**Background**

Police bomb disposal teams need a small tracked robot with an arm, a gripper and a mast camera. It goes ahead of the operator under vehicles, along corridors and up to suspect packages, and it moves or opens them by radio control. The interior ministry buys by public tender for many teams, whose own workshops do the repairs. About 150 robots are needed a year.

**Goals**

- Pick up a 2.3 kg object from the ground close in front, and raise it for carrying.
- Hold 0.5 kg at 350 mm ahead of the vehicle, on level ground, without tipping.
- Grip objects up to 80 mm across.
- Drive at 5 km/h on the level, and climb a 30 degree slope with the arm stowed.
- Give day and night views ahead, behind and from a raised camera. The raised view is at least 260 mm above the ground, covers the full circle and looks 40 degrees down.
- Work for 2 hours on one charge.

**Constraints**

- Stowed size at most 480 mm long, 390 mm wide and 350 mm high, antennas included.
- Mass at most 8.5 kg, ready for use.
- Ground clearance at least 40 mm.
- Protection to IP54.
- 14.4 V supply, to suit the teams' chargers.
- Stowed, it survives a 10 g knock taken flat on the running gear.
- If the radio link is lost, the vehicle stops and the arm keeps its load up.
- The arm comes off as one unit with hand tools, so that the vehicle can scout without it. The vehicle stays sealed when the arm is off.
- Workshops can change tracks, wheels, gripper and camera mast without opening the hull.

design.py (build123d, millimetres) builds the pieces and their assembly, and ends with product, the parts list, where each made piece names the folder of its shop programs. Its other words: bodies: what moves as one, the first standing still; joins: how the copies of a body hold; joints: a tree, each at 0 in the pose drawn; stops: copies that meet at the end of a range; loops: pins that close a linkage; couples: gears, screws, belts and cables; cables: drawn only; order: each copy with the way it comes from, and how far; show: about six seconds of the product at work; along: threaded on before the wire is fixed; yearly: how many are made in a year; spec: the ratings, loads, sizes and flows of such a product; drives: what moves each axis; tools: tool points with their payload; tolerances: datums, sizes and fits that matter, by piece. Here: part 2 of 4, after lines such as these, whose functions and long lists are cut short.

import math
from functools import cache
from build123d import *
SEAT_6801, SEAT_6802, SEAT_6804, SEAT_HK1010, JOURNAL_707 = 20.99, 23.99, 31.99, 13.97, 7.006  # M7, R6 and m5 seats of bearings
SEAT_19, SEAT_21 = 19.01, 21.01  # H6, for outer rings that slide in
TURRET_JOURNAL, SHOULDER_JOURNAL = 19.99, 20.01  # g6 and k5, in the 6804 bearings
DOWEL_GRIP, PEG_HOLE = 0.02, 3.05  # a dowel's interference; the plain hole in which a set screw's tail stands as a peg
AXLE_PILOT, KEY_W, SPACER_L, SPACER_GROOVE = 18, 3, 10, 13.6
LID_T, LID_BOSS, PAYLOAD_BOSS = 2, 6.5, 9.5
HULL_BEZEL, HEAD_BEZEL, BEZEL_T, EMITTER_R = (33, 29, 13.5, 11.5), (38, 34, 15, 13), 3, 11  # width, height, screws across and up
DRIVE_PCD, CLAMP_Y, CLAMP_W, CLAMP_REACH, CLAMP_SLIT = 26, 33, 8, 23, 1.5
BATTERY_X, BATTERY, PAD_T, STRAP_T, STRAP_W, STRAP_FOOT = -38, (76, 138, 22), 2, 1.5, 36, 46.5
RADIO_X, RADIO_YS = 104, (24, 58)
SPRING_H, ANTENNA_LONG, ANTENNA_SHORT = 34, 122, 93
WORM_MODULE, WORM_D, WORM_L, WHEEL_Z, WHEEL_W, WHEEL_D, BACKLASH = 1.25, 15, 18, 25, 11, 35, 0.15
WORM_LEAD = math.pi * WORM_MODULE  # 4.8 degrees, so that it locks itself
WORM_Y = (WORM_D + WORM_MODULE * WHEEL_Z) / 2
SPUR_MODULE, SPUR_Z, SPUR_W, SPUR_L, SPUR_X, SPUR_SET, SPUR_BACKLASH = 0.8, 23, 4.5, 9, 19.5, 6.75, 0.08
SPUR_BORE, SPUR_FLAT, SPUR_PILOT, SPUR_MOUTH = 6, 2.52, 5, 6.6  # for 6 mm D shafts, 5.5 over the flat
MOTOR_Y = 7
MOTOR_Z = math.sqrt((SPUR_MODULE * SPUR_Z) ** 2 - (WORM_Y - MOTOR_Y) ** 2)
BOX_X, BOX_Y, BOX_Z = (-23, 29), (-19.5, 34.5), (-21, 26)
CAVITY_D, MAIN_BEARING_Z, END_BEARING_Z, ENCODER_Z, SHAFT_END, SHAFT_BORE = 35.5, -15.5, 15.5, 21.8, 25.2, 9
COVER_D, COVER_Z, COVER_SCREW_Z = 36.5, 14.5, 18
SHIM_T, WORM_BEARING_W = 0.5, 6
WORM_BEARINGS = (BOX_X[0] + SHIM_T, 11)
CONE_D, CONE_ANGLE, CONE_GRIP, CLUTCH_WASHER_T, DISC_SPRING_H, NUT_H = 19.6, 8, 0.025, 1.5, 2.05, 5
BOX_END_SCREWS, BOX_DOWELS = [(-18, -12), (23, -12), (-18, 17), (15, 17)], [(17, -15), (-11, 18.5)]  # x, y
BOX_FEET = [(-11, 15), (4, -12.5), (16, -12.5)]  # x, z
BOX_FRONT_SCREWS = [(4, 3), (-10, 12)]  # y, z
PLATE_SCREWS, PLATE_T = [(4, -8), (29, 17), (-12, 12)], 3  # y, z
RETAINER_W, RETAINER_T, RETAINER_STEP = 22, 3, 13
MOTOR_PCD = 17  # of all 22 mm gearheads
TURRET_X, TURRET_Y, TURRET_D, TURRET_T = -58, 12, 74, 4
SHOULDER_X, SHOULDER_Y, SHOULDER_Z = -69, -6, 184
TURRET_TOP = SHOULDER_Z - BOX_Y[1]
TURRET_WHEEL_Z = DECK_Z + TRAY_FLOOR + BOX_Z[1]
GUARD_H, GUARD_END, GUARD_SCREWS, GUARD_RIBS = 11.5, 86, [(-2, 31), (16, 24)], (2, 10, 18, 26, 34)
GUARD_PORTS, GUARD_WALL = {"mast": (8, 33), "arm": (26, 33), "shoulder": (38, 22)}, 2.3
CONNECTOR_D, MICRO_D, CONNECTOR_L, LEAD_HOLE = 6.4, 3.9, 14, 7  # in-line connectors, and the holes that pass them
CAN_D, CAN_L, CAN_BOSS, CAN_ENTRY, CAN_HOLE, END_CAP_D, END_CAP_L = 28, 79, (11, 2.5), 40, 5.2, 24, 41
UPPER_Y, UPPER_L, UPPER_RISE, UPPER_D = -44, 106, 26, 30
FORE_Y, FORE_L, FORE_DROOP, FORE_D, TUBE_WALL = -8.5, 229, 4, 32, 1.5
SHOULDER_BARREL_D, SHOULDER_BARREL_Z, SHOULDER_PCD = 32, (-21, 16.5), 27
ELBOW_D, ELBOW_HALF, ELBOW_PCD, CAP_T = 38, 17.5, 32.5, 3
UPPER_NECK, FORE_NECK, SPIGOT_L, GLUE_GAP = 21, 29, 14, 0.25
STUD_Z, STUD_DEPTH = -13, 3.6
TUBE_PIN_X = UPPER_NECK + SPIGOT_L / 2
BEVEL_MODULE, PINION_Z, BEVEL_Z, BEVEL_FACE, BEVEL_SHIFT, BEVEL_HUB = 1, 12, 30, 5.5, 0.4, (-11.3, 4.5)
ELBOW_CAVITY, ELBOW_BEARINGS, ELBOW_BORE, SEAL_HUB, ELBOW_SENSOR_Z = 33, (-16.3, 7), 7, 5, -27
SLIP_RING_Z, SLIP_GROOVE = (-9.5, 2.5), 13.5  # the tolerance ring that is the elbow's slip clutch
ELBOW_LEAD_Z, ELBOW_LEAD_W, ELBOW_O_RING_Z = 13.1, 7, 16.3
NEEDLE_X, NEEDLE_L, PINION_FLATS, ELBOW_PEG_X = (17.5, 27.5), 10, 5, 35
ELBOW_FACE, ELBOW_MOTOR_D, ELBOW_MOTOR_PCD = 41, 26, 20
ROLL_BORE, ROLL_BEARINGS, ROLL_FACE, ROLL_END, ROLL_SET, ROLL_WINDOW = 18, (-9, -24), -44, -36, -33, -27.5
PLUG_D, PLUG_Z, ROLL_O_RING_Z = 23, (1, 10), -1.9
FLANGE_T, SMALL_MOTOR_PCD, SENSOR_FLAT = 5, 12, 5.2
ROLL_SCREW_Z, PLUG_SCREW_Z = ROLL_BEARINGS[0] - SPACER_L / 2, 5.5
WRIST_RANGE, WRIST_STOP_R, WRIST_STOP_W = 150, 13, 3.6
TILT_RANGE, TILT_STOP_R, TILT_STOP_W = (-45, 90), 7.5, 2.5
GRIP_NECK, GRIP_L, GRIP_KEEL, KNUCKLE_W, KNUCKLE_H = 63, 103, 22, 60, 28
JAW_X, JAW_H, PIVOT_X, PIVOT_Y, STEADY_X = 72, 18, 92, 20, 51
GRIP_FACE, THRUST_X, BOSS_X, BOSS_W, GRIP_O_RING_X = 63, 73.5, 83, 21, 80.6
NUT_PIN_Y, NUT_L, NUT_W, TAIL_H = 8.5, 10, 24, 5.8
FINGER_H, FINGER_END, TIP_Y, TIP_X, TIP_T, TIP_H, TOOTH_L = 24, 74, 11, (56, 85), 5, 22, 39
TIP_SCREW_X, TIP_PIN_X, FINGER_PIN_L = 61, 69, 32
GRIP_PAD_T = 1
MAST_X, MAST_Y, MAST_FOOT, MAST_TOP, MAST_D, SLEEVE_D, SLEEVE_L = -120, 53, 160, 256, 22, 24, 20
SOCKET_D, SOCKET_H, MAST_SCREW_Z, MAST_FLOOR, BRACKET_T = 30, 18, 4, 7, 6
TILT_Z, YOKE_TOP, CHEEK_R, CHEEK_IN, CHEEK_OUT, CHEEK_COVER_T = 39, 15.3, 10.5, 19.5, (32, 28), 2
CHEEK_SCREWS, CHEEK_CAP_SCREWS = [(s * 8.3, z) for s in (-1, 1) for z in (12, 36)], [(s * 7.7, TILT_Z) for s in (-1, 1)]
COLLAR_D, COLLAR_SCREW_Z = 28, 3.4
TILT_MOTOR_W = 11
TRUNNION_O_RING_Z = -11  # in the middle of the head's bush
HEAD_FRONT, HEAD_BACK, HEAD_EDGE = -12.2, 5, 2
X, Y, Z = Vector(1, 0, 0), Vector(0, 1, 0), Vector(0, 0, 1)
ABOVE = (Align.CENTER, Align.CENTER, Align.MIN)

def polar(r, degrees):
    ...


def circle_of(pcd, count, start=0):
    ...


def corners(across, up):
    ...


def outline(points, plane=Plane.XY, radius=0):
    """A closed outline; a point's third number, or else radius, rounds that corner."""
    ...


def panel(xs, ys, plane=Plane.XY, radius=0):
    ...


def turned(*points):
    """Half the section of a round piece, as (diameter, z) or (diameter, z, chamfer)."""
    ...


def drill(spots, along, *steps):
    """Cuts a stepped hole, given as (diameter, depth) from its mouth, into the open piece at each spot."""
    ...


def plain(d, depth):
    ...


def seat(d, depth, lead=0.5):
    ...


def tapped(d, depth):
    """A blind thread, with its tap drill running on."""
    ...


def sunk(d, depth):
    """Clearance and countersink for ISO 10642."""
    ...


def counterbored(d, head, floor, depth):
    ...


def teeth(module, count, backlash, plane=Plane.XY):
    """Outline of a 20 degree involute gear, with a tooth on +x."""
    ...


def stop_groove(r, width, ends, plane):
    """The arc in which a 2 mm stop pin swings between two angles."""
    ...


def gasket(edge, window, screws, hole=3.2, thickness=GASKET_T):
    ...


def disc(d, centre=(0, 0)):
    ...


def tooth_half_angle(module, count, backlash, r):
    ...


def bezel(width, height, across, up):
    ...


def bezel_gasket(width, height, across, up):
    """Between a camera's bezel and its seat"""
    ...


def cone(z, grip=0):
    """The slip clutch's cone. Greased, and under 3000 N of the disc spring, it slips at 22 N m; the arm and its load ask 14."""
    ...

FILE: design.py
def make_worm():
    """Single start, right hand, with a groove on +x in the middle. Its thrust, 1400 N when the clutch slips, goes into an angular contact bearing at either end."""
    lead, m, flank = WORM_LEAD, WORM_MODULE, math.tan(math.radians(20))
    (front, rear), end = WORM_BEARINGS, SPUR_X + SPUR_L
    groove = [(WORM_D / 2 + h, s * (lead / 4 + h * flank)) for h, s in ((-1.25 * m, -1), (1.2 * m, -1), (1.2 * m, 1), (-1.25 * m, 1))]
    with BuildPart() as turn:
        sweep(outline(groove, Plane.XZ), path=Edge.make_helix(lead, lead, WORM_D / 2), is_frenet=True)
    with BuildPart() as worm:
        revolve(turned((0, front), (JOURNAL_707, front, 0.4), (JOURNAL_707, front + WORM_BEARING_W), (10, front + WORM_BEARING_W), (10, -WORM_L / 2), (WORM_D + 2 * m, -WORM_L / 2, 1), (WORM_D + 2 * m, WORM_L / 2, 1), (10, WORM_L / 2),
                       (10, rear), (JOURNAL_707, rear), (JOURNAL_707, rear + WORM_BEARING_W + 0.5), (5.98, rear + WORM_BEARING_W + 0.5), (5.98, end, 0.4), (0, end)), Axis.Z)
        for k in range(-3, 3):
            add(Pos(0, 0, k * lead) * turn.part, mode=Mode.SUBTRACT)
        extrude(panel((-4, -2.5), (-4, 4), Plane.XY.offset(end - 10)), amount=10, mode=Mode.SUBTRACT)  # flat for the spur gear
    return worm.part


def make_spur_gear():
    """The flat in its broached bore carries the torque, and the set screw holds it endwise."""
    lead = (SPUR_MOUTH - SPUR_PILOT) / 2
    with BuildPart() as gear:
        extrude(teeth(SPUR_MODULE, SPUR_Z, SPUR_BACKLASH), amount=SPUR_W)
        revolve(turned((0, SPUR_W), (13, SPUR_W), (13, SPUR_L, 0.3), (0, SPUR_L)), Axis.Z)
        drill([(0, 0, SPUR_L)], -Z, *seat(SPUR_PILOT, SPUR_L - lead, lead), (SPUR_MOUTH, SPUR_L))
        with BuildSketch():
            Circle(SPUR_BORE / 2)
            add(panel((SPUR_FLAT, SPUR_BORE), (-SPUR_BORE, SPUR_BORE)), mode=Mode.SUBTRACT)
        extrude(amount=SPUR_L, mode=Mode.SUBTRACT)
        drill([(6.5, 0, SPUR_SET)], -X, *plain(3, 5))
    return gear.part


def make_clutch_washer():
    with BuildPart() as washer:
        revolve(turned((15.2, 0), (32, 0), (32, CLUTCH_WASHER_T), (15.2, CLUTCH_WASHER_T)), Axis.Z)
    return washer.part


def make_bearing_cover():
    """Carries the end bearing and the encoder; a countersunk radial screw clamps it and fixes the encoder's zero."""
    with BuildPart() as cover:
        revolve(turned((18.6, COVER_Z), (COVER_D - 0.03, COVER_Z, 0.2), (COVER_D - 0.03, BOX_Z[1] - 0.1, 0.3), (28, BOX_Z[1] - 0.1, 0.4), (28, ENCODER_Z), (SEAT_6801, ENCODER_Z, 0.4), (SEAT_6801, END_BEARING_Z), (18.6, END_BEARING_Z)), Axis.Z)
        drill([(-COVER_D / 2, 0, COVER_SCREW_Z)], X, *tapped(3, 5.4))
    return cover.part


CLUTCH_NUT_Z = WHEEL_W / 2 + CLUTCH_WASHER_T + DISC_SPRING_H


def output_shaft(journal):
    """From the main bearing's shoulder to the encoder's seat; the nut's thread is M15 x 1."""
    foot, tip, clip = cone(-WHEEL_W / 2 - 1), cone(WHEEL_W / 2 - 1), END_BEARING_Z + 5
    return [(21.97, MAIN_BEARING_Z), (journal, MAIN_BEARING_Z), (journal, MAIN_BEARING_Z + 7), foot, tip, (14.97, tip[1]),
            (14.97, END_BEARING_Z - 0.2, 0.6), (12.01, END_BEARING_Z - 0.2), (12.01, clip), (11.5, clip), (11.5, clip + 1.1), (11.98, clip + 1.1), (11.98, SHAFT_END, 0.3), (SHAFT_BORE, SHAFT_END, 0.5)]


def make_turret_spindle():
    """The arm's moment turns with it, so the main bearing's outer ring is the tight one, and the spindle slides into the inner ring by hand."""
    top = TURRET_WHEEL_Z - TURRET_TOP
    with BuildPart() as spindle:
        revolve(turned((SHAFT_BORE, top, 0.8), (TURRET_D, top, 0.4), (TURRET_D, top + TURRET_T, 0.4), (21.97, top + TURRET_T), *output_shaft(TURRET_JOURNAL)), Axis.Z)
        drill([(SHOULDER_X + x - TURRET_X, TURRET_Y - SHOULDER_Y - z, top + TURRET_T) for x, z in BOX_FEET], -Z, *sunk(4, TURRET_T))
        drill([(x, -y, top) for x, y in GUARD_SCREWS], Z, *plain(3, TURRET_T))
    return spindle.part


SHOULDER_CAP_Z = UPPER_Y - SHOULDER_Y + SHOULDER_BARREL_Z[0]


def make_shoulder_shaft():
    cap, barrel = SHOULDER_CAP_Z - CAP_T, UPPER_Y - SHOULDER_Y
    with BuildPart() as shaft:
        revolve(turned((0, cap + 2), (10, cap + 2), (10, cap, 0.8), (SHOULDER_BARREL_D, cap, 0.5), (SHOULDER_BARREL_D, SHOULDER_CAP_Z), (21.97, SHOULDER_CAP_Z), *output_shaft(SHOULDER_JOURNAL), (SHAFT_BORE, barrel - 6), (0, barrel - 6)), Axis.Z)
        drill([(x, y, cap) for x, y in circle_of(SHOULDER_PCD, 6, 30)], Z, *plain(2.7, CAP_T))
        drill([(x, y, cap) for x, y in circle_of(SHOULDER_PCD, 2)], Z, *plain(3 - DOWEL_GRIP, CAP_T))  # two dowels, reamed in with the barrel, carry the torque
        drill([(11, 0, barrel)], -X, *seat(7, 9.5, 0.7))  # the arm's lead leaves here
    return shaft.part


def motor_plate_outline():
    return outline([(BOX_Y[1], -13), (BOX_Y[1], BOX_Z[1]), (-15.5, BOX_Z[1]), (-15.5, 6), (-1, -13)], radius=3)


def make_motor_plate():
    """x and y are the gearbox's y and z."""
    with BuildPart() as plate:
        extrude(motor_plate_outline(), amount=PLATE_T)
        drill([(y, z, 0) for y, z in PLATE_SCREWS], Z, *plain(3.4, PLATE_T))
        drill([(MOTOR_Y, MOTOR_Z, 0)], Z, *plain(10, PLATE_T))
        drill([(MOTOR_Y + y, MOTOR_Z + z, 0) for y, z in circle_of(MOTOR_PCD, 3)], Z, *sunk(2, PLATE_T))
    return plate.part


def make_worm_retainer():
    """Closes the worm's bore, and bears on the outer ring through a shim."""
    with BuildPart() as retainer:
        with BuildSketch():
            RectangleRounded(RETAINER_W, 2 * RETAINER_STEP + 8, 4)
            with Locations((0, -RETAINER_STEP), (0, RETAINER_STEP)):
                Circle(1.7, mode=Mode.SUBTRACT)
        extrude(amount=RETAINER_T)
    return retainer.part


def make_motor_can():
    """The motor's two leads enter through a bung on top, and run back in a groove inside the wall."""
    boss_d, boss_h = CAN_BOSS
    with BuildPart() as can:
        extrude(motor_plate_outline(), amount=2)
        with Locations((MOTOR_Y, MOTOR_Z)):
            add(Solid.revolve(turned((0, 0), (CAN_D, 0), (CAN_D, CAN_L - 3), (CAN_D - 4, CAN_L - 1), (boss_d, CAN_L), (boss_d - 2, CAN_L + boss_h), (0, CAN_L + boss_h)).face(), 360, Axis.Z))
        with Locations(Plane((MOTOR_Y, MOTOR_Z, CAN_ENTRY), z_dir=-X)):
            Cylinder(4.5, CAN_D / 2 + 1, align=ABOVE)
        drill([(MOTOR_Y, MOTOR_Z, 0)], Z, *plain(23, CAN_L - 3))
        drill([(y, z, 0) for y, z in PLATE_SCREWS], Z, *plain(3.4, 2))
        extrude(panel((MOTOR_Z - 1.9, MOTOR_Z + 1.9), (0, CAN_L - 3), Plane.YZ.offset(MOTOR_Y)), amount=1.3 - CAN_D / 2, mode=Mode.SUBTRACT)
        drill([(MOTOR_Y - CAN_D / 2 - 1, MOTOR_Z, CAN_ENTRY)], X, *plain(CAN_HOLE, 5))
    return can.part


def make_can_gasket():
    """Under the motor can"""
    return gasket(motor_plate_outline(), disc(23, (MOTOR_Y, MOTOR_Z)), PLATE_SCREWS)


def end_cap_outline():
    return outline([(BOX_X[0], BOX_Y[0], 7), (BOX_X[1], BOX_Y[0], 4), (BOX_X[1], 21.5, 3), (BOX_X[0], 21.5, 3)])


def make_end_cap():
    with BuildPart() as cap:
        extrude(end_cap_outline(), amount=3)
        revolve(turned((0, 0), (34, 0), (34, 14), (END_CAP_D, 20), (END_CAP_D, END_CAP_L, 1.5), (0, END_CAP_L)), Axis.Z)
        drill([(0, 0, 0)], Z, (29, 0), (29, 13), (19, 19), (19, END_CAP_L - 2.5), (LEAD_HOLE, END_CAP_L - 2.5), (LEAD_HOLE, END_CAP_L))
        drill([(x, y, 0) for x, y in BOX_END_SCREWS], Z, *plain(3.4, 3))
    return cap.part


def make_cap_gasket():
    """Under the end cap"""
    return gasket(end_cap_outline(), disc(29), BOX_END_SCREWS)


def make_cable_guard():
    """The turret's skirt and rear deck, under which its leads part; the origin is on the turret's axis."""
    side, rear = SHOULDER_Y + BOX_Z[1] + 0.3 - TURRET_Y, SHOULDER_X + BOX_X[1] + PLATE_T + 6 - TURRET_X
    deck = lambda w: [(-8 + w, side), (rear + w, side, 0), (rear + w, w - 2), (GUARD_END - w, w - 2), (GUARD_END - w, 40 - w), (-8 + w, 40 - w)]
    with BuildPart() as guard:
        with BuildSketch():
            Circle(TURRET_D / 2)
            add(panel((-40, 0), (side, 40)), mode=Mode.INTERSECT)
        extrude(amount=6)
        extrude(outline(deck(0), radius=2), amount=GUARD_H)
        extrude(panel((GUARD_END - 14, GUARD_END + 2), (-3.5, 40.3), Plane.XY.offset(1.5), 3), amount=GUARD_H - 1)  # bumper
        with Locations([(GUARD_END - 5, y, GUARD_H / 2 + 1.2) for y in GUARD_RIBS]):
            Box(16, 3, GUARD_H + 0.4)
        extrude(outline(deck(GUARD_WALL)), amount=GUARD_H - GUARD_WALL, mode=Mode.SUBTRACT)
        with Locations(GUARD_SCREWS):
            Cylinder(4.5, GUARD_H, align=ABOVE)
        drill([(x, y, GUARD_H) for x, y in GUARD_SCREWS], -Z, *counterbored(3.4, 6.6, GUARD_H - 4.5, GUARD_H))
        drill([(*GUARD_PORTS[name], GUARD_H) for name in ("mast", "arm")], -Z, *plain(CONNECTOR_D + 0.1, 3))
        drill([(*GUARD_PORTS["shoulder"], GUARD_H)], -Z, *plain(MICRO_D + 0.1, 3))
    return guard.part


# ---- Arm: each barrel lies along z, with its neck on +x

def barrel(d, zs, tube_d, neck):
    with BuildPart() as blank:
        revolve(turned((0, zs[0]), (d, zs[0]), (d, zs[1]), (0, zs[1])), Axis.Z)
        spigot = tube_d - 2 * TUBE_WALL - GLUE_GAP
        with Locations(Plane.YZ):
            add(Solid.revolve(turned((0, 0), (tube_d, 0), (tube_d, neck), (spigot, neck), (spigot, neck + SPIGOT_L, 0.5), (0, neck + SPIGOT_L)).face(), 360, Axis.Z))
    return blank.part


DOWEL_HOLE = *plain(3 - DOWEL_GRIP, 5), (2.8, 5), (2.8, 6), (0.2, 6.8)  # reamed 5 deep, down to the drill's point


def make_shoulder_barrel():
    z0, z1 = SHOULDER_BARREL_Z
    with BuildPart() as part:
        add(barrel(SHOULDER_BARREL_D, SHOULDER_BARREL_Z, UPPER_D, UPPER_NECK))
        drill([(0, 0, z0)], Z, *seat(22, z1 - z0))
        drill([(UPPER_NECK + SPIGOT_L, 0, 0)], -X, *plain(20, UPPER_NECK + SPIGOT_L - 4))
        drill([(x, y, z0) for x, y in circle_of(SHOULDER_PCD, 6, 30)], Z, *tapped(2.5, 6))
        drill([(x, y, z0) for x, y in circle_of(SHOULDER_PCD, 2)], Z, *DOWEL_HOLE)
        drill([(TUBE_PIN_X, -UPPER_D / 2, 0)], Y, *plain(3 - DOWEL_GRIP, 10))
    return part.part


ELBOW_STEP = FORE_Y - UPPER_Y


def make_upper_barrel():
    sensor = ELBOW_STEP + ELBOW_SENSOR_Z
    with BuildPart() as part:
        add(barrel(ELBOW_D, (-ELBOW_HALF, ELBOW_HALF), UPPER_D, UPPER_NECK))
        drill([(0, 0, -ELBOW_HALF)], Z, *seat(27, ELBOW_HALF + 4), (17, ELBOW_HALF + 4), (17, ELBOW_HALF + sensor))
        drill([(0, 0, ELBOW_HALF)], -Z, *seat(28, 4, 0.3), (26, 4), (26, ELBOW_HALF - sensor))  # lip seal 22 x 28 x 4, and the encoder
        drill([(0, 11, sensor)], -Z, *plain(3, 6))  # way for the encoder's lead
        drill([(UPPER_NECK + SPIGOT_L, 0, 0)], -X, *plain(15, UPPER_NECK + SPIGOT_L - 11))
        drill([(x, y, -ELBOW_HALF) for x, y in circle_of(ELBOW_PCD, 4, 45)], Z, *tapped(2.5, 6))
        drill([(x, y, -ELBOW_HALF) for x, y in circle_of(ELBOW_PCD, 2)], Z, *DOWEL_HOLE)
        drill([(TUBE_PIN_X, UPPER_D / 2, 0)], -Y, *plain(3 - DOWEL_GRIP, 10))
        drill([(0, ELBOW_D / 2, STUD_Z)], -Y, *tapped(3, STUD_DEPTH))
    return part.part


ELBOW_COVER_SCREW = ELBOW_HALF - 4


def make_fore_barrel():
    end, bearing, hub = FORE_NECK + SPIGOT_L, ELBOW_HALF - ELBOW_BEARINGS[0], -ELBOW_HALF - SEAL_HUB
    with BuildPart() as part:
        add(barrel(ELBOW_D, (-ELBOW_HALF, ELBOW_HALF), FORE_D, FORE_NECK))
        revolve(turned((0, hub), (21.97, hub), (21.97, 0), (0, 0)), Axis.Z)  # runs in the upper barrel's seal
        drill([(0, 0, ELBOW_HALF)], -Z, *seat(ELBOW_CAVITY, bearing - 4.5, 0.3), (SEAT_6802, bearing - 4.5), (SEAT_6802, bearing), (19, bearing), (19, ELBOW_HALF - hub))
        drill([(end, 0, 0)], -X, *plain(ELBOW_MOTOR_D + 0.1, end - NEEDLE_X[0]), (16, end - NEEDLE_X[0]), (16, end - 10))
        extrude(panel((-ELBOW_LEAD_W / 2, ELBOW_LEAD_W / 2), (9.4, 14.6), Plane.YZ.offset(15.9), 2.55), amount=end, mode=Mode.SUBTRACT)  # way for the flat lead, clear of the gears
        for s in (-1, 1):
            drill([(ELBOW_PEG_X, s * FORE_D / 2, 0)], -s * Y, *plain(PEG_HOLE, 5))
        drill([(0, ELBOW_D / 2, ELBOW_COVER_SCREW)], -Y, *plain(2.7, 4))
    return part.part


def make_elbow_shaft():
    face, (main, end), (near, far), clip = -ELBOW_HALF, [ELBOW_STEP + z for z in ELBOW_BEARINGS], [ELBOW_STEP + z for z in SLIP_RING_Z], ELBOW_STEP + BEVEL_HUB[1]
    with BuildPart() as shaft:
        revolve(turned((6, face - CAP_T), (ELBOW_D - 0.5, face - CAP_T, 0.5), (ELBOW_D - 0.5, face), (26.97, face), (26.97, face + 2.5, 0.5), (16.97, face + 2.5), (16.97, main), (15.01, main), (15.01, main + 5), (14.97, main + 5),
                       (14.97, near), (SLIP_GROOVE, near), (SLIP_GROOVE, far), (14.97, far), (14.97, clip), (14.4, clip), (14.4, clip + 1.1), (14.97, clip + 1.1), (14.97, end, 0.3), (12.01, end), (12.01, end + 5, 0.4),
                       (ELBOW_BORE, end + 5, 1), (ELBOW_BORE, -5), (5, -5), (5, face + 7), (6, face + 7)), Axis.Z)
        drill([(x, y, face - CAP_T) for x, y in circle_of(ELBOW_PCD, 4, 45)], Z, *plain(2.7, CAP_T))
        drill([(x, y, face - CAP_T) for x, y in circle_of(ELBOW_PCD, 2)], Z, *plain(3 - DOWEL_GRIP, CAP_T))  # two dowels, reamed in with the barrel, carry the torque
        drill([(8.5, 0, 0)], -X, *seat(6, 7.5, 0.7))  # the arm's lead enters here, twists in the bore, and leaves by the far end
    return shaft.part


def make_elbow_cover():
    """Carries the far bearing. The lead crosses the chamber behind it, and never meets the gears."""
    d, face, seat_z, roof = ELBOW_CAVITY - 0.03, ELBOW_BEARINGS[1] + 0.8, ELBOW_BEARINGS[1] + 5, ELBOW_HALF - 1.5
    near, far = ELBOW_O_RING_Z - 0.6, ELBOW_O_RING_Z + 0.6
    with BuildPart() as cover:
        revolve(turned((SEAT_21, face, 0.4), (d, face, 0.5), (d, near), (31.3, near), (31.3, far), (d, far), (d, ELBOW_HALF), (4, ELBOW_HALF), (4, ELBOW_HALF - 0.5), (0, ELBOW_HALF - 0.5), (0, roof), (18.5, roof), (18.5, seat_z), (SEAT_21, seat_z)), Axis.Z)
        with BuildSketch(Plane.YZ.offset(8)):
            with Locations((0, ELBOW_LEAD_Z)):
                SlotOverall(ELBOW_LEAD_W, 4.2)
        extrude(amount=ELBOW_CAVITY / 2, mode=Mode.SUBTRACT)
        drill([(0, ELBOW_CAVITY / 2, ELBOW_COVER_SCREW)], -Y, *tapped(2.5, 4.4))
    return cover.part


def make_elbow_flange():
    """The pinion's housing: two needle bearings take its 1000 N of side load, so the motor on z = 0 gives torque only. A flat on +x passes the lead."""
    d, length = ELBOW_MOTOR_D + 0.06, ELBOW_FACE - NEEDLE_X[0]
    floor = length - 2 * NEEDLE_L - 1
    with BuildPart() as flange:
        revolve(turned((11, 0, 0.3), (d, 0, 0.3), (d, length, 0.3), (SEAT_HK1010, length, 0.2), (SEAT_HK1010, floor), (11, floor)), Axis.Z)
        drill([(x, y, length) for x, y in circle_of(ELBOW_MOTOR_PCD, 4, 45)], -Z, *counterbored(2.7, 4.7, 2.7, length))
        for s in (-1, 1):
            drill([(0, s * d / 2, ELBOW_FACE - ELBOW_PEG_X)], -s * Y, *plain(3, 7))
        extrude(panel((d / 2 - 1.6, d), (-d, d)), amount=length, mode=Mode.SUBTRACT)
    return flange.part


def motor_flange(d, pilot, holes, sides, way):
    """The motor is screwed to z = 0 from above; radial screws along y hold the flange, and a flat on +x passes the lead."""
    with BuildPart() as flange:
        revolve(turned((pilot, 0, 0.3), (d, 0, 0.3), (d, FLANGE_T, 0.3), (pilot, FLANGE_T)), Axis.Z)
        drill([(x, y, FLANGE_T) for x, y in holes], -Z, *sunk(2, FLANGE_T))
        for s in sides:
            drill([(0, s * d / 2, FLANGE_T / 2)], -s * Y, *plain(3, d / 2 - 1))
        extrude(panel((d / 2 - way, d), (-d, d)), amount=FLANGE_T, mode=Mode.SUBTRACT)
    return flange.part


WRIST_HOLES, PAN_HOLES = circle_of(MOTOR_PCD, 3, 60), circle_of(SMALL_MOTOR_PCD, 2, 135)


def make_wrist_flange():
    return motor_flange(PLUG_D - 0.04, 10, WRIST_HOLES, (-1, 1), 1.6)


def make_motor_flange():
    return motor_flange(ROLL_BORE - 0.1, 6, PAN_HOLES, (-1,), 1.2)


def tube(d, length):
    with BuildPart() as cut:
        with BuildSketch():
            Circle(d / 2)
            Circle(d / 2 - TUBE_WALL, mode=Mode.SUBTRACT)
        extrude(amount=length)
    return cut.part


def make_upper_tube():
    """A pin at each end sets the elbow's axis parallel to the shoulder's while the glue cures"""
    with BuildPart() as part:
        add(tube(UPPER_D, UPPER_L - 2 * UPPER_NECK))
        drill([(0, -UPPER_D / 2, x - UPPER_NECK) for x in (TUBE_PIN_X, UPPER_L - TUBE_PIN_X)], Y, *plain(PEG_HOLE, 3))
    return part.part


WRIST_COLLAR = 2


def make_fore_tube():
    with BuildPart() as part:
        add(tube(FORE_D, FORE_L - WRIST_COLLAR - FORE_NECK))
        drill([(0, -FORE_D / 2, FORE_L + ROLL_SCREW_Z - FORE_NECK)], Y, *plain(3.4, 3))
        for s in (-1, 1):  # the pinion housing's pegs also clock the tube
            drill([(s * FORE_D / 2, 0, ELBOW_PEG_X - FORE_NECK)], -s * X, *plain(PEG_HOLE, 3))
    return part.part


def make_wrist_housing():
    """The spindle slides in from the mouth and the motor from behind, each to a shoulder. One screw holds it in the tube."""
    spigot, end, step = FORE_D - 2 * TUBE_WALL - GLUE_GAP, ROLL_FACE - 2, ROLL_FACE + FLANGE_T
    with BuildPart() as housing:
        revolve(turned((SEAT_19, 0, 0.5), (FORE_D, 0, 0.3), (FORE_D, -WRIST_COLLAR), (spigot, -WRIST_COLLAR), (spigot, end, 0.8), (PLUG_D, end, 0.5), (PLUG_D, step), (ROLL_BORE, step), (ROLL_BORE, ROLL_BEARINGS[1]), (SEAT_19, ROLL_BEARINGS[1])), Axis.Z)
        drill([(0, -FORE_D / 2, ROLL_SCREW_Z)], Y, *plain(3, 8))
        for s in (-1, 1):
            drill([(0, s * FORE_D / 2, ROLL_FACE + FLANGE_T / 2)], -s * Y, *plain(PEG_HOLE, 8))
        extrude(panel((-3, 3), (end - 4, ROLL_WINDOW), Plane.YZ, 2.95), amount=-FORE_D, mode=Mode.SUBTRACT)  # way for the lead, and for the set screw's key
        drill([(-WRIST_STOP_R, 0, 0)], -Z, *plain(2 - DOWEL_GRIP, 4.8), (1.8, 4.8), (1.8, 5.6))
    return housing.part


def make_roll_spindle():
    shoulder, clip, collar = ROLL_BEARINGS[0] + 5, ROLL_BEARINGS[1], SEAT_19 - 0.11
    near, far = ROLL_O_RING_Z + 1, ROLL_O_RING_Z - 1
    with BuildPart() as spindle:
        revolve(turned((4, PLUG_Z[1], 1), (PLUG_D - 0.04, PLUG_Z[1], 0.5), (PLUG_D - 0.04, PLUG_Z[0]), (collar, PLUG_Z[0]), (collar, near), (16.4, near), (16.4, far), (collar, far), (collar, shoulder + 0.4), (12.4, shoulder + 0.4), (12.4, shoulder),
                       (10.01, shoulder), (10.01, clip), (9.6, clip), (9.6, clip - 1.1), (9.95, clip - 1.1), (9.95, ROLL_END, 0.5), (4, ROLL_END, 0.3)), Axis.Z)
        drill([(0, -PLUG_D / 2, PLUG_SCREW_Z)], Y, (4, 0), (4, 8.7), (3.3, 8.7), (3.3, PLUG_D / 2))
        for out in (X, Y):
            drill([out * PLUG_D / 2 + Z * COLLAR_SCREW_Z], -out, *tapped(2, 4.4))
        drill([(0, 5, ROLL_SET)], -Y, *plain(3, 5))
        drill([(5, 0, ROLL_WINDOW)], -X, *seat(3.5, 4.2, 0.6))  # the lead enters the bore here
    return spindle.part


# ---- Gripper

def make_gripper_body():
    r = FORE_D / 2
    with BuildPart() as body:
        with BuildSketch(Plane.YZ):
            Circle(r)
            add(outline([(-r, 0), (-r, -GRIP_KEEL, 3), (r, -GRIP_KEEL, 3), (r, 0)]))
        extrude(amount=GRIP_NECK)
        extrude(outline([(GRIP_NECK, -KNUCKLE_W / 2), (GRIP_L, -KNUCKLE_W / 2, 5), (GRIP_L, KNUCKLE_W / 2, 5), (GRIP_NECK, KNUCKLE_W / 2)], radius=4), amount=KNUCKLE_H / 2, both=True)
        extrude(panel((BOSS_X, GRIP_L), (-KNUCKLE_W, KNUCKLE_W)), amount=JAW_H / 2, both=True, mode=Mode.SUBTRACT)
        for s in (-1, 1):
            extrude(panel((s * BOSS_W / 2, s * KNUCKLE_W), (-JAW_H / 2, JAW_H / 2), Plane.YZ.offset(JAW_X), 6.2), amount=BOSS_X - JAW_X, dir=X, mode=Mode.SUBTRACT)
        drill([(0, 0, 0)], X, *plain(PLUG_D, GRIP_FACE + FLANGE_T), (16.1, GRIP_FACE + FLANGE_T), (16.1, THRUST_X + 5))
        drill([(BOSS_X, 0, 0)], -X, *plain(8.05, BOSS_X - THRUST_X))
        extrude(stop_groove(WRIST_STOP_R, WRIST_STOP_W, (90 - WRIST_RANGE, 90 + WRIST_RANGE), Plane.YZ), amount=2.5, mode=Mode.SUBTRACT)
        drill([(PIVOT_X, s * PIVOT_Y, KNUCKLE_H / 2) for s in (-1, 1)], -Z, *seat(5 - DOWEL_GRIP, KNUCKLE_H, 0.3))
        extrude(panel((13, GRIP_NECK - 5), (3.5 - r, r - 3.5), Plane.XY.offset(-GRIP_KEEL), 5.5), amount=9, mode=Mode.SUBTRACT)  # saves weight
        drill([(PLUG_SCREW_Z - PLUG_Z[0], 0, -GRIP_KEEL)], Z, *counterbored(4.5, 7.5, 6, 14))
        drill([(STEADY_X, -r, 0)], Y, *plain(3, 8))
        for s in (-1, 1):
            drill([(GRIP_FACE + FLANGE_T / 2, 0, s * KNUCKLE_H / 2)], -s * Z, *plain(PEG_HOLE, 5))
    return body.part


GRIP_COLLAR = GRIP_FACE + FLANGE_T + 1


def make_grip_screw():
    """Its collar pulls against a thrust ball bearing as the fingers close, and pushes on a bronze washer as they open; the thread is M6."""
    start, end, bore = GRIP_COLLAR + 0.05, GRIP_L - 1.5, GRIP_FACE + 13.5
    near, far = GRIP_O_RING_X - 0.65, GRIP_O_RING_X + 0.65
    with BuildPart() as screw:
        revolve(turned((4, start, 0.3), (15.5, start, 0.3), (15.5, THRUST_X, 0.3), (7.99, THRUST_X), (7.99, near), (6.3, near), (6.3, far), (7.99, far), (7.99, BOSS_X - 1), (6, BOSS_X - 1), (6, end, 0.7), (0, end),
                       (0, bore + 1), (3.8, bore + 1), (3.8, bore), (4, bore)), Axis.Z)
        drill([(0, 8, (GRIP_COLLAR + THRUST_X) / 2)], -Y, *plain(3, 7.5))
    return screw.part


def make_grip_nut():
    with BuildPart() as nut:
        Box(NUT_L, NUT_W, JAW_H - 0.2)
        with Locations([(0, s * (NUT_W / 2 + 0.3), 0) for s in (-1, 1)]):
            Box(NUT_L, 16, TAIL_H + 0.4, mode=Mode.SUBTRACT)
        drill([(NUT_L / 2, 0, 0)], -X, *plain(6, NUT_L))
        drill([(0, s * NUT_PIN_Y, JAW_H / 2) for s in (-1, 1)], -Z, *plain(3 - DOWEL_GRIP, JAW_H))
    return nut.part


def make_finger():
    """The origin is its pivot, +y is outward, and its slotted tail points at the screw."""
    lever = PIVOT_Y - NUT_PIN_Y
    with BuildSketch() as plan:
        add(outline([(2.7, -4.2), (33.5, 15.6, 6), (TIP_X[0] - 2, TIP_Y, 6), (FINGER_END, TIP_Y), (FINGER_END, TIP_Y + 10, 3), (TIP_X[0], TIP_Y + 10, 10), (31, 27, 12), (-2.7, 4.2)]))
        Circle(7)
        fillet([v for v in plan.vertices() if abs(Vector(v).length - 7) < 0.01 and abs(v.Y) > 0.1], 3.2)
    with BuildPart() as finger:
        extrude(plan.sketch, amount=FINGER_H / 2, both=True)
        with Locations((0, 0, JAW_H / 2 - 0.15)):
            Cylinder(14, 5, align=ABOVE, mode=Mode.SUBTRACT)
        with Locations((0, 0, -JAW_H / 2 + 0.15 - 5)):
            Cylinder(14, 5, align=ABOVE, mode=Mode.SUBTRACT)
        with BuildSketch():
            SlotCenterPoint((0, -lever / 2), (0, -lever), 7.8)
            with Locations((0, -lever - 0.3)):
                SlotOverall(4.5, 3.1, rotation=90, mode=Mode.SUBTRACT)
        extrude(amount=TAIL_H / 2, both=True)
        drill([(0, 0, JAW_H / 2 - 0.15)], -Z, *seat(5.05, JAW_H, 0.3))
        for x0, x1 in ((19, 27), (30.5, 39), (42.5, 51)):
            extrude(panel((x0, x1), (-8.5, 8.5), Plane.XZ, 2.6), amount=-30, mode=Mode.SUBTRACT)
        drill([(TIP_SCREW_X, TIP_Y + 12, 0)], -Y, *counterbored(3.4, 6, 6, 12))
        drill([(TIP_PIN_X, TIP_Y + 12, 0)], -Y, *plain(4, 12))
    return finger.part


def tip_outline(inset=0):
    (x0, x1), top, tooth = (TIP_X[0] + inset, TIP_X[1] - inset), TIP_H / 2 - inset, inset - TOOTH_L
    return outline([(x0, top), (x0, -top), (x1 - 16 + 2 * inset, -top, 2), (x1 - 4 + 2 * inset, tooth), (x1, tooth), (x1, top)], radius=1)


def make_finger_tip():
    with BuildPart() as tip:
        extrude(tip_outline(), amount=TIP_T)
        drill([(TIP_SCREW_X, 0, 0)], Z, *plain(3, TIP_T))
        drill([(TIP_PIN_X, 0, 0)], Z, *seat(4, TIP_T - 1.3, 1.3), (6.6, TIP_T))  # the ring pin's ball catches in the countersink
    return tip.part


def make_grip_pad():
    """Rubber on the whole of the tip's inner face; at 40 N the two pads hold three times the payload's weight"""
    return gasket(tip_outline(0.5), disc(6.6, (TIP_PIN_X, 0)), [(TIP_SCREW_X, 0)], thickness=GRIP_PAD_T)


# ---- Mast and camera

BRACKET_FACE = SHOULDER_X + BOX_X[0] - MAST_X
BRACKET_RELIEF = SHOULDER_Z - WORM_Y + RETAINER_W / 2 + 0.5 - MAST_FOOT
BRACKET_SCREWS = [(SHOULDER_Y + z - MAST_Y, SHOULDER_Z - y - MAST_FOOT) for y, z in BOX_FRONT_SCREWS]


def make_mast_bracket():
    """The origin is the foot of the mast."""
    face, back, near = BRACKET_FACE, BRACKET_FACE - BRACKET_T, BRACKET_SCREWS[0][0] - 6
    with BuildSketch() as plan:
        add(outline([(face, near), (face, -22, 8), (5, 5), (-4, -4), (back, -33, 6), (back, near)]))
        Circle(SOCKET_D / 2)
        fillet([v for v in plan.vertices() if abs(Vector(v).length - SOCKET_D / 2) < 0.01 and v.Y < -1], 5.5)
    with BuildPart() as bracket:
        extrude(plan.sketch, amount=SOCKET_H)
        extrude(panel((back, face), (near, -38), Plane.XY.offset(SOCKET_H)), amount=BRACKET_SCREWS[1][1] + 6 - SOCKET_H)
        extrude(panel((0, face), (near, -37)), amount=BRACKET_RELIEF, mode=Mode.SUBTRACT)  # clears the worm's retainer
        drill([(0, 0, SOCKET_H)], -Z, *seat(MAST_D, SOCKET_H))
        drill([(back, y, z) for y, z in BRACKET_SCREWS], X, *plain(4.5, BRACKET_T))
        drill([(-SOCKET_D / 2, 0, MAST_SCREW_Z)], X, *plain(4.5, 5))
        drill([(0, SOCKET_D / 2, MAST_SCREW_Z)], -Y, *plain(4.5, 5))
    return bracket.part


def make_mast():
    """The origin is its top. The pan cartridge slides in to a shoulder, and is turned by its spindle until the flange's thread shows in the lower hole."""
    foot = MAST_FOOT - MAST_TOP
    with BuildPart() as mast:
        revolve(turned((SEAT_19, 0, 0.5), (SLEEVE_D, 0, 0.4), (SLEEVE_D, -SLEEVE_L), (MAST_D - 0.04, -SLEEVE_L - 1), (MAST_D - 0.04, foot, 0.5), (LEAD_HOLE, foot, 0.3), (LEAD_HOLE, foot + MAST_FLOOR),
                       (ROLL_BORE, foot + MAST_FLOOR), (ROLL_BORE, ROLL_BEARINGS[1]), (SEAT_19, ROLL_BEARINGS[1])), Axis.Z)
        drill([(0, -SLEEVE_D / 2, ROLL_SCREW_Z)], Y, *plain(3, 4))
        drill([(0, MAST_D / 2, ROLL_FACE + FLANGE_T / 2)], -Y, *plain(3.4, 4))
        drill([(0, -MAST_D / 2, foot + MAST_SCREW_Z)], Y, *plain(4, 9))
        drill([(-MAST_D / 2, 0, foot + MAST_SCREW_Z)], X, *plain(4, 9))
    return mast.part


def cheek(y):
    with BuildSketch(Plane.XZ.offset(-y)) as shape:
        add(outline([(-CHEEK_R, 7, 2), (CHEEK_R, 7, 2), (CHEEK_R, TILT_Z), (-CHEEK_R, TILT_Z)]))
        with Locations((0, TILT_Z)):
            Circle(CHEEK_R)
    return shape.sketch

def make_yoke():
    left, right = CHEEK_OUT
    with BuildPart() as yoke:
        revolve(turned((0, PLUG_Z[0]), (COLLAR_D, PLUG_Z[0], 0.4), (COLLAR_D, YOKE_TOP), (0, YOKE_TOP)), Axis.Z)
        extrude(panel((-CHEEK_R + 0.5, CHEEK_R - 0.5), (-left + 1, right + 6), Plane.XY.offset(7), 2), amount=YOKE_TOP - 7)
        extrude(cheek(-left), amount=left - CHEEK_IN, dir=Y)
        extrude(cheek(right), amount=right - CHEEK_IN, dir=-Y)
        drill([(0, 0, PLUG_Z[0])], Z, *seat(PLUG_D + 0.2, PLUG_Z[1] - PLUG_Z[0]), (10, PLUG_Z[1] - PLUG_Z[0]), (10, YOKE_TOP - 2.5))
        drill([(COLLAR_D / 2, 0, PLUG_SCREW_Z)], -X, *plain(4.4, 6))
        for out in (-X, Y):
            drill([out * COLLAR_D / 2 + Z * COLLAR_SCREW_Z], -out, *plain(2.3, 4))
        extrude(panel((-6.15, 6.15), (9, TILT_Z + 6.15), Plane.XZ.offset(left)), amount=TILT_MOTOR_W, dir=Y, mode=Mode.SUBTRACT)  # tilt motor
        drill([(0, -left, TILT_Z)], Y, *plain(4.7, 15))  # holds the tilt shaft's O-ring
        drill([(0, right, TILT_Z)], -Y, *seat(8, 12))
        drill([(0, right, TILT_Z + TILT_STOP_R)], -Y, *plain(2.15, 12))  # stop pin
        drill([(0, -left, 12)], Y, *plain(3.6, left + right - 4))  # ways for the leads
        extrude(panel((-1.8, 1.8), (-12, 12), Plane.XY.offset(PLUG_Z[1])), amount=2, mode=Mode.SUBTRACT)  # over the spindle they are an open groove
        drill([(0, right - 5, 10.2)], Z, *plain(4, TILT_Z - 16.5))
        drill([(0, right, TILT_Z - 7.5)], -Y, *plain(3.8, 7))
        drill([(x, -left, z) for x, z in CHEEK_SCREWS], Y, *plain(1.7, 7))
        drill([(x, right, z) for x, z in CHEEK_CAP_SCREWS], -Y, *plain(1.7, 7))
    return yoke.part


def make_cheek_cover():
    with BuildPart() as cover:
        extrude(cheek(0), amount=CHEEK_COVER_T)
        chamfer(cover.faces().sort_by(Axis.Y)[0].edges(), 0.6)
        drill([(x, 0, z) for x, z in CHEEK_SCREWS], -Y, *plain(2.4, 3))
    return cover.part


def make_cheek_cap():
    with BuildPart() as cap:
        revolve(turned((10, 0), (23, 0), (23, 9, 2), (0, 9), (0, 1.4), (10, 1.4)), Axis.Z)
        with BuildSketch():
            SlotCenterPoint((0, 3.5), (0, 7), 5)
        extrude(amount=7, mode=Mode.SUBTRACT)
        drill([(x, 0, 9) for x, _ in CHEEK_CAP_SCREWS], -Z, *counterbored(2.4, 4.6, 7, 9))
    return cap.part


def make_trunnion():
    """Knurled where it is pressed into the yoke; the cap lies over its head."""
    tip = CHEEK_IN - CHEEK_OUT[1] - 5
    near, far = TRUNNION_O_RING_Z + 0.65, TRUNNION_O_RING_Z - 0.65
    with BuildPart() as pin:
        revolve(turned((4.5, 1.2, 0.8), (9.6, 1.2), (9.6, 0), (8.05, 0), (8.05, CHEEK_IN - CHEEK_OUT[1] + 0.5), (7.97, CHEEK_IN - CHEEK_OUT[1] + 0.5), (7.97, near), (6.3, near), (6.3, far), (7.97, far), (7.97, tip, 0.5), (4.5, tip, 0.5)), Axis.Z)
    return pin.part


def make_camera_head():
    """The origin is on the tilt axis, and it looks along -x."""
    width, height, across, up = HEAD_BEZEL
    with BuildPart() as head:
        with BuildSketch(Plane.XZ):
            add(panel((HEAD_FRONT, HEAD_BACK), (-height / 2, height / 2)))
            with Locations((HEAD_BACK, 0)):
                Circle(height / 2)
        extrude(amount=width / 2, both=True)
        fillet([e for f in head.faces().filter_by(Plane.XZ) for e in f.edges() if e.center().X > HEAD_FRONT + 1], HEAD_EDGE)
        for side, depth in ((14.5, 8), (12, 25)):  # behind the camera the wall is thicker, so that the tilt shaft's bore is blind
            extrude(panel((-side, 14.5), (-12.5, 12.5), Plane.YZ.offset(HEAD_FRONT), 7), amount=depth, mode=Mode.SUBTRACT)
        drill([(HEAD_FRONT, y, z) for y, z in corners(across, up)], X, *tapped(2, 6))
        drill([(0, width / 2, 0)], -Y, *seat(10, 6, 0.3))
        extrude(stop_groove(TILT_STOP_R, TILT_STOP_W, [90 + a for a in TILT_RANGE], Plane.XZ.offset(-width / 2)), amount=2, mode=Mode.SUBTRACT)
        with BuildSketch(Plane.XZ.offset(width / 2)):
            Circle(1.53)
            add(panel((-2, 2), (1.05, 2)), mode=Mode.SUBTRACT)  # for the tilt motor's 3 mm D shaft
        extrude(amount=-5, mode=Mode.SUBTRACT)
    return head.part


def make_head_bezel():
    return bezel(*HEAD_BEZEL)


def make_head_gasket():
    return bezel_gasket(*HEAD_BEZEL)


# ---- Bought parts

KEYS = {2: 1.5, 2.5: 2, 3: 2.5, 4: 3, 6: 5}


@cache
def make_screw(name):
    kind, size = name.split()
    d, length = map(float, size.lstrip("M").split("x"))
    head = {"ISO4762": [({2: 3.8, 2.5: 4.5, 3: 5.5, 4: 7, 6: 10}.get(d), z, *c) for z, *c in ((0,), (d, 0.1 * d))],
            "ISO7380": [(1.9 * d, 0), (1.9 * d, 0.1 * d), (1.55 * d, 0.36 * d), (0.9 * d, 0.55 * d)],
            "ISO10642": [(2.24 * d, 0)], "ISO4026": [], "TAPPING": [(4.2, 0), (4.2, 1.1), (2.8, 1.8)]}[kind]
    neck = -0.62 * d if kind == "ISO10642" else 0
    top = head[-1][1] if head else 0
    with BuildPart() as screw:
        revolve(turned((0, -length), (d, -length, 0.12 * d), (d, neck), *head, (0, top)), Axis.Z)
        with BuildSketch(Plane.XY.offset(top)):
            RegularPolygon((KEYS[d] if kind == "ISO4762" else 0.55 * d) / 2, 6, major_radius=False)
        extrude(amount=-0.4 * d, mode=Mode.SUBTRACT)
    return screw.part


def round_part(*points):
    with BuildPart() as part:
        revolve(turned(*points), Axis.Z)
    return part.part


def make_ring(bore, outside, width):
    return round_part((bore, 0), (outside, 0), (outside, width), (bore, width))


def make_dowel(d, length):
    return round_part((0, 0), (d, 0, 0.1 * d), (d, length, 0.1 * d), (0, length))


def make_inner_ring(bore, width, shoulder):
    return round_part((bore, 0, 0.3), (shoulder, 0), (shoulder, width), (bore, width, 0.3))


def make_outer_ring(outside, width, shoulder):
    return round_part((shoulder + 0.1, 0.3), (outside - 3, 0.3), (outside - 3, 0), (outside, 0, 0.3), (outside, width, 0.3), (outside - 3, width), (outside - 3, width - 0.3), (shoulder + 0.1, width - 0.3))


def make_worm_bearing(ring):
    """Angular contact, with the outer ring's thrust face on z = 0."""
    middle, end = WORM_BEARING_W / 2, WORM_BEARING_W
    if ring == "inner":
        return round_part((7, 0, 0.3), (10.5, 0), (10.5, middle), (13, middle), (13, end), (7, end, 0.3))
    return round_part((10.6, 0.3), (16, 0.3), (16, 0), (19, 0, 0.3), (19, end, 0.3), (13.1, end), (13.1, middle - 0.03), (10.6, middle - 0.03))


def make_lip_seal(shaft, outside):
    return round_part((outside, 0, 0.4), (outside, 4), (shaft + 0.6, 4), (shaft - 0.2, 1.5), (shaft + 1.2, 1), (shaft + 2.2, 2.8), (outside - 2, 2.8), (outside - 2, 0))


def make_nut(d, flats, height):
    with BuildPart() as nut:
        with BuildSketch():
            RegularPolygon(flats / 2, 6, major_radius=False)
            Circle(d / 2, mode=Mode.SUBTRACT)
        extrude(amount=height)
    return nut.part


def make_clutch_nut():
    with BuildPart() as nut:
        revolve(turned((15, 0), (21, 0), (25, 1.2), (25, NUT_H), (15, NUT_H)), Axis.Z)
        with PolarLocations(12.5, 4):
            Box(4, 4, 3 * NUT_H, mode=Mode.SUBTRACT)
    return nut.part


def make_disc_spring():
    return round_part((16.3, DISC_SPRING_H - 1.75), (19, DISC_SPRING_H - 1.75), (28.8, 0), (31.5, 0), (31.5, 1.75), (28.8, 1.75), (19, DISC_SPRING_H), (16.3, DISC_SPRING_H))


def make_circlip(groove, thickness=1, lug=3.3, back=1.8):
    inner, gap, wide = groove / 2, 2.4, 3
    with BuildPart() as ring:
        with BuildSketch():
            with Locations((0, 0.2 * back)):
                Circle(inner + 0.8 * back)
            Rectangle(gap + 2 * wide, inner + lug, align=(Align.CENTER, Align.MAX))
            Circle(inner + lug, mode=Mode.INTERSECT)
            Circle(inner, mode=Mode.SUBTRACT)
            Rectangle(gap, inner + 2 * lug, align=(Align.CENTER, Align.MAX), mode=Mode.SUBTRACT)
            with Locations([(s * (gap + wide) / 2, -inner - 1.2) for s in (-1, 1)]):
                Circle(0.75, mode=Mode.SUBTRACT)
        extrude(amount=thickness)
    return ring.part


def make_r_clip():
    d, length, pin = 1.6, 36, 8
    grip, loop, bend, y = (pin + d) / 2 + 0.05, 2.4 * d, 2 * d, 3.2 * d
    x = math.sqrt((grip + bend) ** 2 - y ** 2)
    back = -x - math.sqrt((bend + loop) ** 2 - (y - loop) ** 2)
    f, g, tip = loop / (loop + bend), grip / (grip + bend), length + back - loop - d / 2
    with BuildPart() as clip:
        with BuildLine() as wire:
            Line((tip, 0), (back, 0))
            a = TangentArc((back, 0), (back + f * (-x - back), loop + f * (y - loop)), tangent=(-1, 0))
            b = TangentArc(a @ 1, (-g * x, g * y), tangent=a % 1)
            c = TangentArc(b @ 1, (g * x, g * y), tangent=b % 1)
            TangentArc(c @ 1, (x + 0.77 * bend, y - 0.64 * bend), tangent=c % 1)
        with BuildSketch(Plane((tip, 0, 0), z_dir=(-1, 0, 0))):
            Circle(d / 2)
        sweep(path=wire.line)
    return clip.part


def make_ring_pin():
    """z = 0 is under its head; the ring hangs between -x and -y."""
    with BuildPart() as pin:
        revolve(turned((0, -10 - TIP_T), (3.95, -10 - TIP_T, 0.4), (3.95, 0), (6, 0), (6, 5, 0.8), (0, 5)), Axis.Z)
        with Locations((-5.5, -5, 2.6)):
            Torus(7.4, 0.7)
    return pin.part


# Planetary gearmotors: head diameter and length, can diameter, length in all, pilot, shaft diameter and length, face holes, their thread
DRIVE_MOTOR = (32, 33, 30, 85, AXLE_PILOT, 8, 13, circle_of(DRIVE_PCD, 4), 3)
TURRET_MOTOR = (22, 22, 22, 49, 10, 6, 12.5, circle_of(MOTOR_PCD, 3), 2)
SHOULDER_MOTOR = (22, 29, 22, 76, 10, 6, 12.5, circle_of(MOTOR_PCD, 3), 2)
ELBOW_MOTOR = (ELBOW_MOTOR_D, 42, 24, 88, 11, 6, 15, circle_of(ELBOW_MOTOR_PCD, 4, 45), 2.5)
WRIST_MOTOR = (22, 26, 17, 52, 10, 4, 14, WRIST_HOLES, 2)
PAN_MOTOR = (16, 22, 16, 41, 6, 4, 14, PAN_HOLES, 2)
GRIP_MOTOR = (22, 18, 22, 52, 10, 4, 13, WRIST_HOLES, 2)


def make_motor_case(head_d, head_l, can_d, length, pilot, shaft_d, shaft_l, holes, thread):
    with BuildPart() as case:
        revolve(turned((0, -length), (can_d - 1, -length, 0.5), (can_d - 1, 7 - length), (can_d, 7 - length), (can_d, -head_l - 1), (can_d - 1, -head_l - 1), (can_d - 1, -head_l), (head_d, -head_l), (head_d, 0, 1.8 if head_d > 30 else 0.3),
                       (pilot - 0.02, 0), (pilot - 0.02, 2, 0.2), (shaft_d + 0.06, 2), (shaft_d + 0.06, -8.05), (0, -8.05)), Axis.Z)
        drill([(x, y, 0) for x, y in holes], -Z, *plain(thread, 2 * thread))
    return case.part


def make_motor_shaft(d, length, flat, start=2.2):
    with BuildPart() as shaft:
        revolve(turned((0, -8), (d - 0.01, -8), (d - 0.01, length, 0.3), (0, length)), Axis.Z)
        extrude(panel((-d, d), (d / 2 - flat, d), Plane.XY.offset(start)), amount=length, mode=Mode.SUBTRACT)
    return shaft.part


def make_keyed_shaft(d, length):
    """With its DIN 6885 key."""
    with BuildPart() as shaft:
        revolve(turned((0, -8), (d - 0.01, -8), (d - 0.01, length, 0.3), (0, length)), Axis.Z)
        extrude(panel((0.01 - KEY_W / 2, KEY_W / 2 - 0.01), (3, length - 1), Plane.XZ, 1.4), amount=-d / 2 - 1.2)
    return shaft.part


def make_elbow_motor_shaft():
    d, length = ELBOW_MOTOR[5:7]
    with BuildPart() as shaft:
        revolve(turned((0, -8), (d - 0.01, -8), (d - 0.01, length, 0.3), (0, length)), Axis.Z)
        for s in (-1, 1):
            extrude(panel((-d, d), (s * PINION_FLATS / 2, s * d), Plane.XY.offset(2.2)), amount=length, dir=Z, mode=Mode.SUBTRACT)
    return shaft.part


def make_sensor_hub():
    """Rests on the end of the motor shaft's flat, and so sets the motor's depth under the spindle."""
    with BuildPart() as hub:
        extrude(disc(6.9), amount=ROLL_END - ROLL_FACE - SENSOR_FLAT)
        with BuildSketch():
            Circle(2.01)
            add(panel((-2, 2), (1.51, 3)), mode=Mode.SUBTRACT)
        extrude(amount=3, mode=Mode.SUBTRACT)
    return hub.part


def make_tilt_motor():
    """Micro worm gearmotor: its shaft leaves the side along +z, and its can lies on -y."""
    with BuildPart() as case:
        extrude(panel((-6, 6), (-12, 6)), amount=-TILT_MOTOR_W)
        extrude(panel((-6, 6), (0.5 - TILT_MOTOR_W, -0.5), Plane.XZ.offset(12), 3), amount=15)
        drill([(0, 0, 0)], -Z, *plain(3.06, 8.05))
    return case.part


def make_tilt_shaft():
    return make_motor_shaft(3, 6.5, 0.5, 1.8)  # round under its O-ring


def worm_gap(z):
    """The gap that the worm leaves between two of the wheel's teeth at the height z, about +y."""
    pitch_r, crest, flank = WORM_MODULE * WHEEL_Z / 2, WORM_D / 2 + 1.2 * WORM_MODULE, math.tan(math.radians(20))
    floor = WORM_Y - math.sqrt(crest ** 2 - z ** 2)

    def edge(r, side):
        def reach(a):
            x, y = r * math.sin(a), WORM_Y - r * math.cos(a)
            half = WORM_LEAD / 4 + BACKLASH / 2 - (math.hypot(y, z) - WORM_D / 2) * flank
            return side * (a - (x + math.atan2(z, y) * WORM_LEAD / math.tau) / pitch_r) + half / pitch_r
        swing = math.acos(min(1, floor / r))
        a = side * max(reach(swing * k / 30) for k in range(-30, 31))
        return r * math.sin(a), r * math.cos(a)

    flanks = [[edge(floor + (WHEEL_D / 2 + 0.3 - floor) * share, side) for share in (0, 0.04, 0.15, 0.3, 0.5, 0.75, 1)] for side in (-1, 1)]
    with BuildSketch(Plane.XY.offset(z)) as gap:
        with BuildLine():
            for points in flanks:
                Spline(*points)
            for k in (0, -1):
                Line(flanks[0][k], flanks[1][k])
        make_face()
    return gap.sketch


def make_worm_wheel():
    """Throated, so that it meets the worm along lines. At 15 N m the flanks bear 520 MPa and the roots 180; at the clutch's 22 N m the roots bear 260."""
    throat = WORM_D / 2 - WORM_MODULE
    with BuildPart() as cutter:
        loft([worm_gap(k * (WHEEL_W / 2 + 0.1) / 3) for k in range(-3, 4)])
    with BuildPart() as wheel:
        revolve(turned(cone(-WHEEL_W / 2, CONE_GRIP), (WHEEL_D, -WHEEL_W / 2, 0.4), (WHEEL_D, WHEEL_W / 2, 0.4), (17.4, WHEEL_W / 2), cone(WHEEL_W / 2 - 0.4, CONE_GRIP)), Axis.Z)
        Torus(WORM_Y, throat, mode=Mode.SUBTRACT)
        with PolarLocations(0, WHEEL_Z, 180 / WHEEL_Z):
            add(cutter.part, mode=Mode.SUBTRACT)
    return wheel.part


def bevel_gear(count, mate, shift, rest):
    """Straight bevel teeth with the apex at the origin and a tooth on +x; rest is the blank's section from the back cone round to the front."""
    m, cone = BEVEL_MODULE, math.atan(count / mate)
    reach, like = m / 2 * math.hypot(count, mate), count / math.cos(cone)
    near, thinned = 1 - BEVEL_FACE / reach, BACKLASH - 2 * shift * m * math.tan(math.radians(20))
    spot = lambda h, t=0: Vector(reach * math.sin(cone) + h * math.cos(cone), t, reach * math.cos(cone) - h * math.sin(cone))
    flank = [polar(r, 180 / like - tooth_half_angle(m, like, thinned, r)) for r in (m * (like / 2 + shift + h) for h in (-1.2, -0.7, -0.3, 0.1, 0.5, 0.9, 1.4))]
    gap = [spot(x - m * like / 2, y) for x, y in flank] + [spot(x - m * like / 2, -y) for x, y in reversed(flank)]
    web, tip, rim = [spot(m * (shift + h)) for h in (-1.5, 1, -1.22)]
    with BuildPart() as cutter:
        loft([Face(Wire.make_polygon([p * k for p in gap])) for k in (near - 0.01, 1.02)], ruled=True)
    with BuildPart() as gear:
        revolve(turned(*[(2 * p.X, p.Z) for p in (web * near, tip * near, tip, rim)], *rest(rim.Z, web.Z * near)), Axis.Z)
        with PolarLocations(0, count, 180 / count):
            add(cutter.part, mode=Mode.SUBTRACT)
    return gear.part


def make_bevel_gear():
    back, front = [-z for z in BEVEL_HUB]
    return bevel_gear(BEVEL_Z, PINION_Z, -BEVEL_SHIFT, lambda rim, web: [(26, back - 1), (17.8, back - 1), (17.8, back), (15, back, 0.5), (15, front), (18.4, front), (18.4, web)])


def make_bevel_pinion():
    """Its ground shank is the needles' inner race."""
    end = NEEDLE_X[1] + NEEDLE_L
    with BuildPart() as pinion:
        add(bevel_gear(PINION_Z, BEVEL_Z, BEVEL_SHIFT, lambda rim, web: [(9.97, rim + 0.3), (9.97, end, 0.3), (0, end), (0, web)]))
        with BuildSketch(Plane.XY.offset(end)):
            Circle(ELBOW_MOTOR[5] / 2 + 0.01)
            Rectangle(7, PINION_FLATS + 0.03, mode=Mode.INTERSECT)
        extrude(amount=-12, mode=Mode.SUBTRACT)
    return pinion.part


def make_tolerance_ring():
    """Split spring steel, whose waves press on the bevel gear's bore."""
    with BuildPart() as ring:
        with BuildSketch():
            Circle(SLIP_GROOVE / 2 + 0.3)
            with PolarLocations(SLIP_GROOVE / 2 - 0.03, 18, 10):
                Circle(0.8)
            Circle(SLIP_GROOVE / 2 - 0.01, mode=Mode.SUBTRACT)
            add(panel((0, 9), (-0.3, 0.3)), mode=Mode.SUBTRACT)
        extrude(amount=SLIP_RING_Z[1] - SLIP_RING_Z[0] - 0.2)
    return ring.part


def make_snap_ring():
    with BuildPart() as ring:
        add(make_ring(14.4, 17.4, 1))
        extrude(panel((-1, 1), (0, 9)), amount=1, mode=Mode.SUBTRACT)
    return ring.part


def make_o_ring(bore, cord):
    with BuildPart() as ring:
        Torus((bore + cord) / 2, cord / 2)
    return ring.part


def make_camera():
    with BuildPart() as camera:
        extrude(panel((-13.5, 13.5), (-11.5, 11.5), radius=7), amount=-8)
        Cylinder(6.9, 1.7, align=ABOVE)
        with PolarLocations(EMITTER_R, 6):
            Cylinder(1.5, 2.2, align=ABOVE)
    return camera.part


def make_lamp():
    return round_part((0, -10), (11, -10), (11, 0), (9, 0), (8, 0.9), (4, 1.6), (0, 1.8))


def make_power_button():
    return round_part((0, -16), (12, -16), (12, 0), (14, 0), (14, 1.5, 0.6), (9, 1.5), (9, 1.1), (0, 1.1))


def make_socket():
    with BuildPart() as socket:
        revolve(turned((0, -12), (10, -12), (10, -8), (16, -8), (16, 0), (19, 0), (19, 1), (15, 1), (15, 7), (12, 7), (12, -1), (0, -1)), Axis.Z)
        with BuildSketch(Plane.XY.offset(1)):
            RegularPolygon(8.5, 6, major_radius=False)
            Circle(6, mode=Mode.SUBTRACT)
        extrude(amount=4)
    return socket.part


def make_plug():
    return round_part((0, -7), (12, -7), (12, 0), (15, 0), (15, 7, 0.8), (12.5, 7), (12.5, 13), (9, 16), (0, 16))


def make_socket_cap():
    return round_part((0, -6), (12, -6), (12, 0), (15, 0), (15, 3, 0.8), (0, 3))


def make_antenna_spring():
    coils = [point for k in range(10) for point in ((12.5, 3 + 2.6 * k), (15, 3.7 + 2.6 * k), (15, 4.9 + 2.6 * k))]
    return round_part((0, -13), (8, -13), (8, 0), (15, 0), (15, 3), *coils, (12.5, 29), (15, 29), (15, SPRING_H, 0.5), (8, SPRING_H), (8, SPRING_H + 7), (0, SPRING_H + 7))


def make_antenna(length, neck):
    return round_part((8, 0), (16.5, 0, 0.6), (16.5, 11, 1), (12, 11), (12, 11 + neck), (14.5, 13 + neck), (14.5, length - 14), (17, length - 14), (17, length, 2.2), (0, length), (0, 8), (8, 8))


def make_battery():
    with BuildPart() as pack:
        extrude(panel((-BATTERY[0] / 2, BATTERY[0] / 2), (0, BATTERY[2]), Plane.XZ, 5), amount=BATTERY[1] / 2, both=True)
    return pack.part


def make_radio():
    with BuildPart() as radio:
        extrude(panel((-8, 20), (-25, 25), radius=2), amount=12)
        drill([(0, y - sum(RADIO_YS) / 2, 0) for y in RADIO_YS], Z, *plain(3.3, 12))
    return radio.part


def make_breather():
    return round_part((0, -6), (6, -6), (6, 0), (13, 0), (13, 2.5, 0.8), (6, 2.5), (6, 1.5), (0, 1.5))


def make_grommet():
    return round_part((6, -5.5), (11, -5.5), (12, -4), (10, -4), (10, 0), (14, 0), (13, 3), (8.5, 12), (6, 12))


def make_lead_grommet():
    return round_part((1.2, -LID_T - 1), (4.2, -LID_T - 1), (5.7, -LID_T), (4.9, -LID_T), (4.9, 0), (5.7, 0), (5.7, 1, 0.3), (1.2, 1))
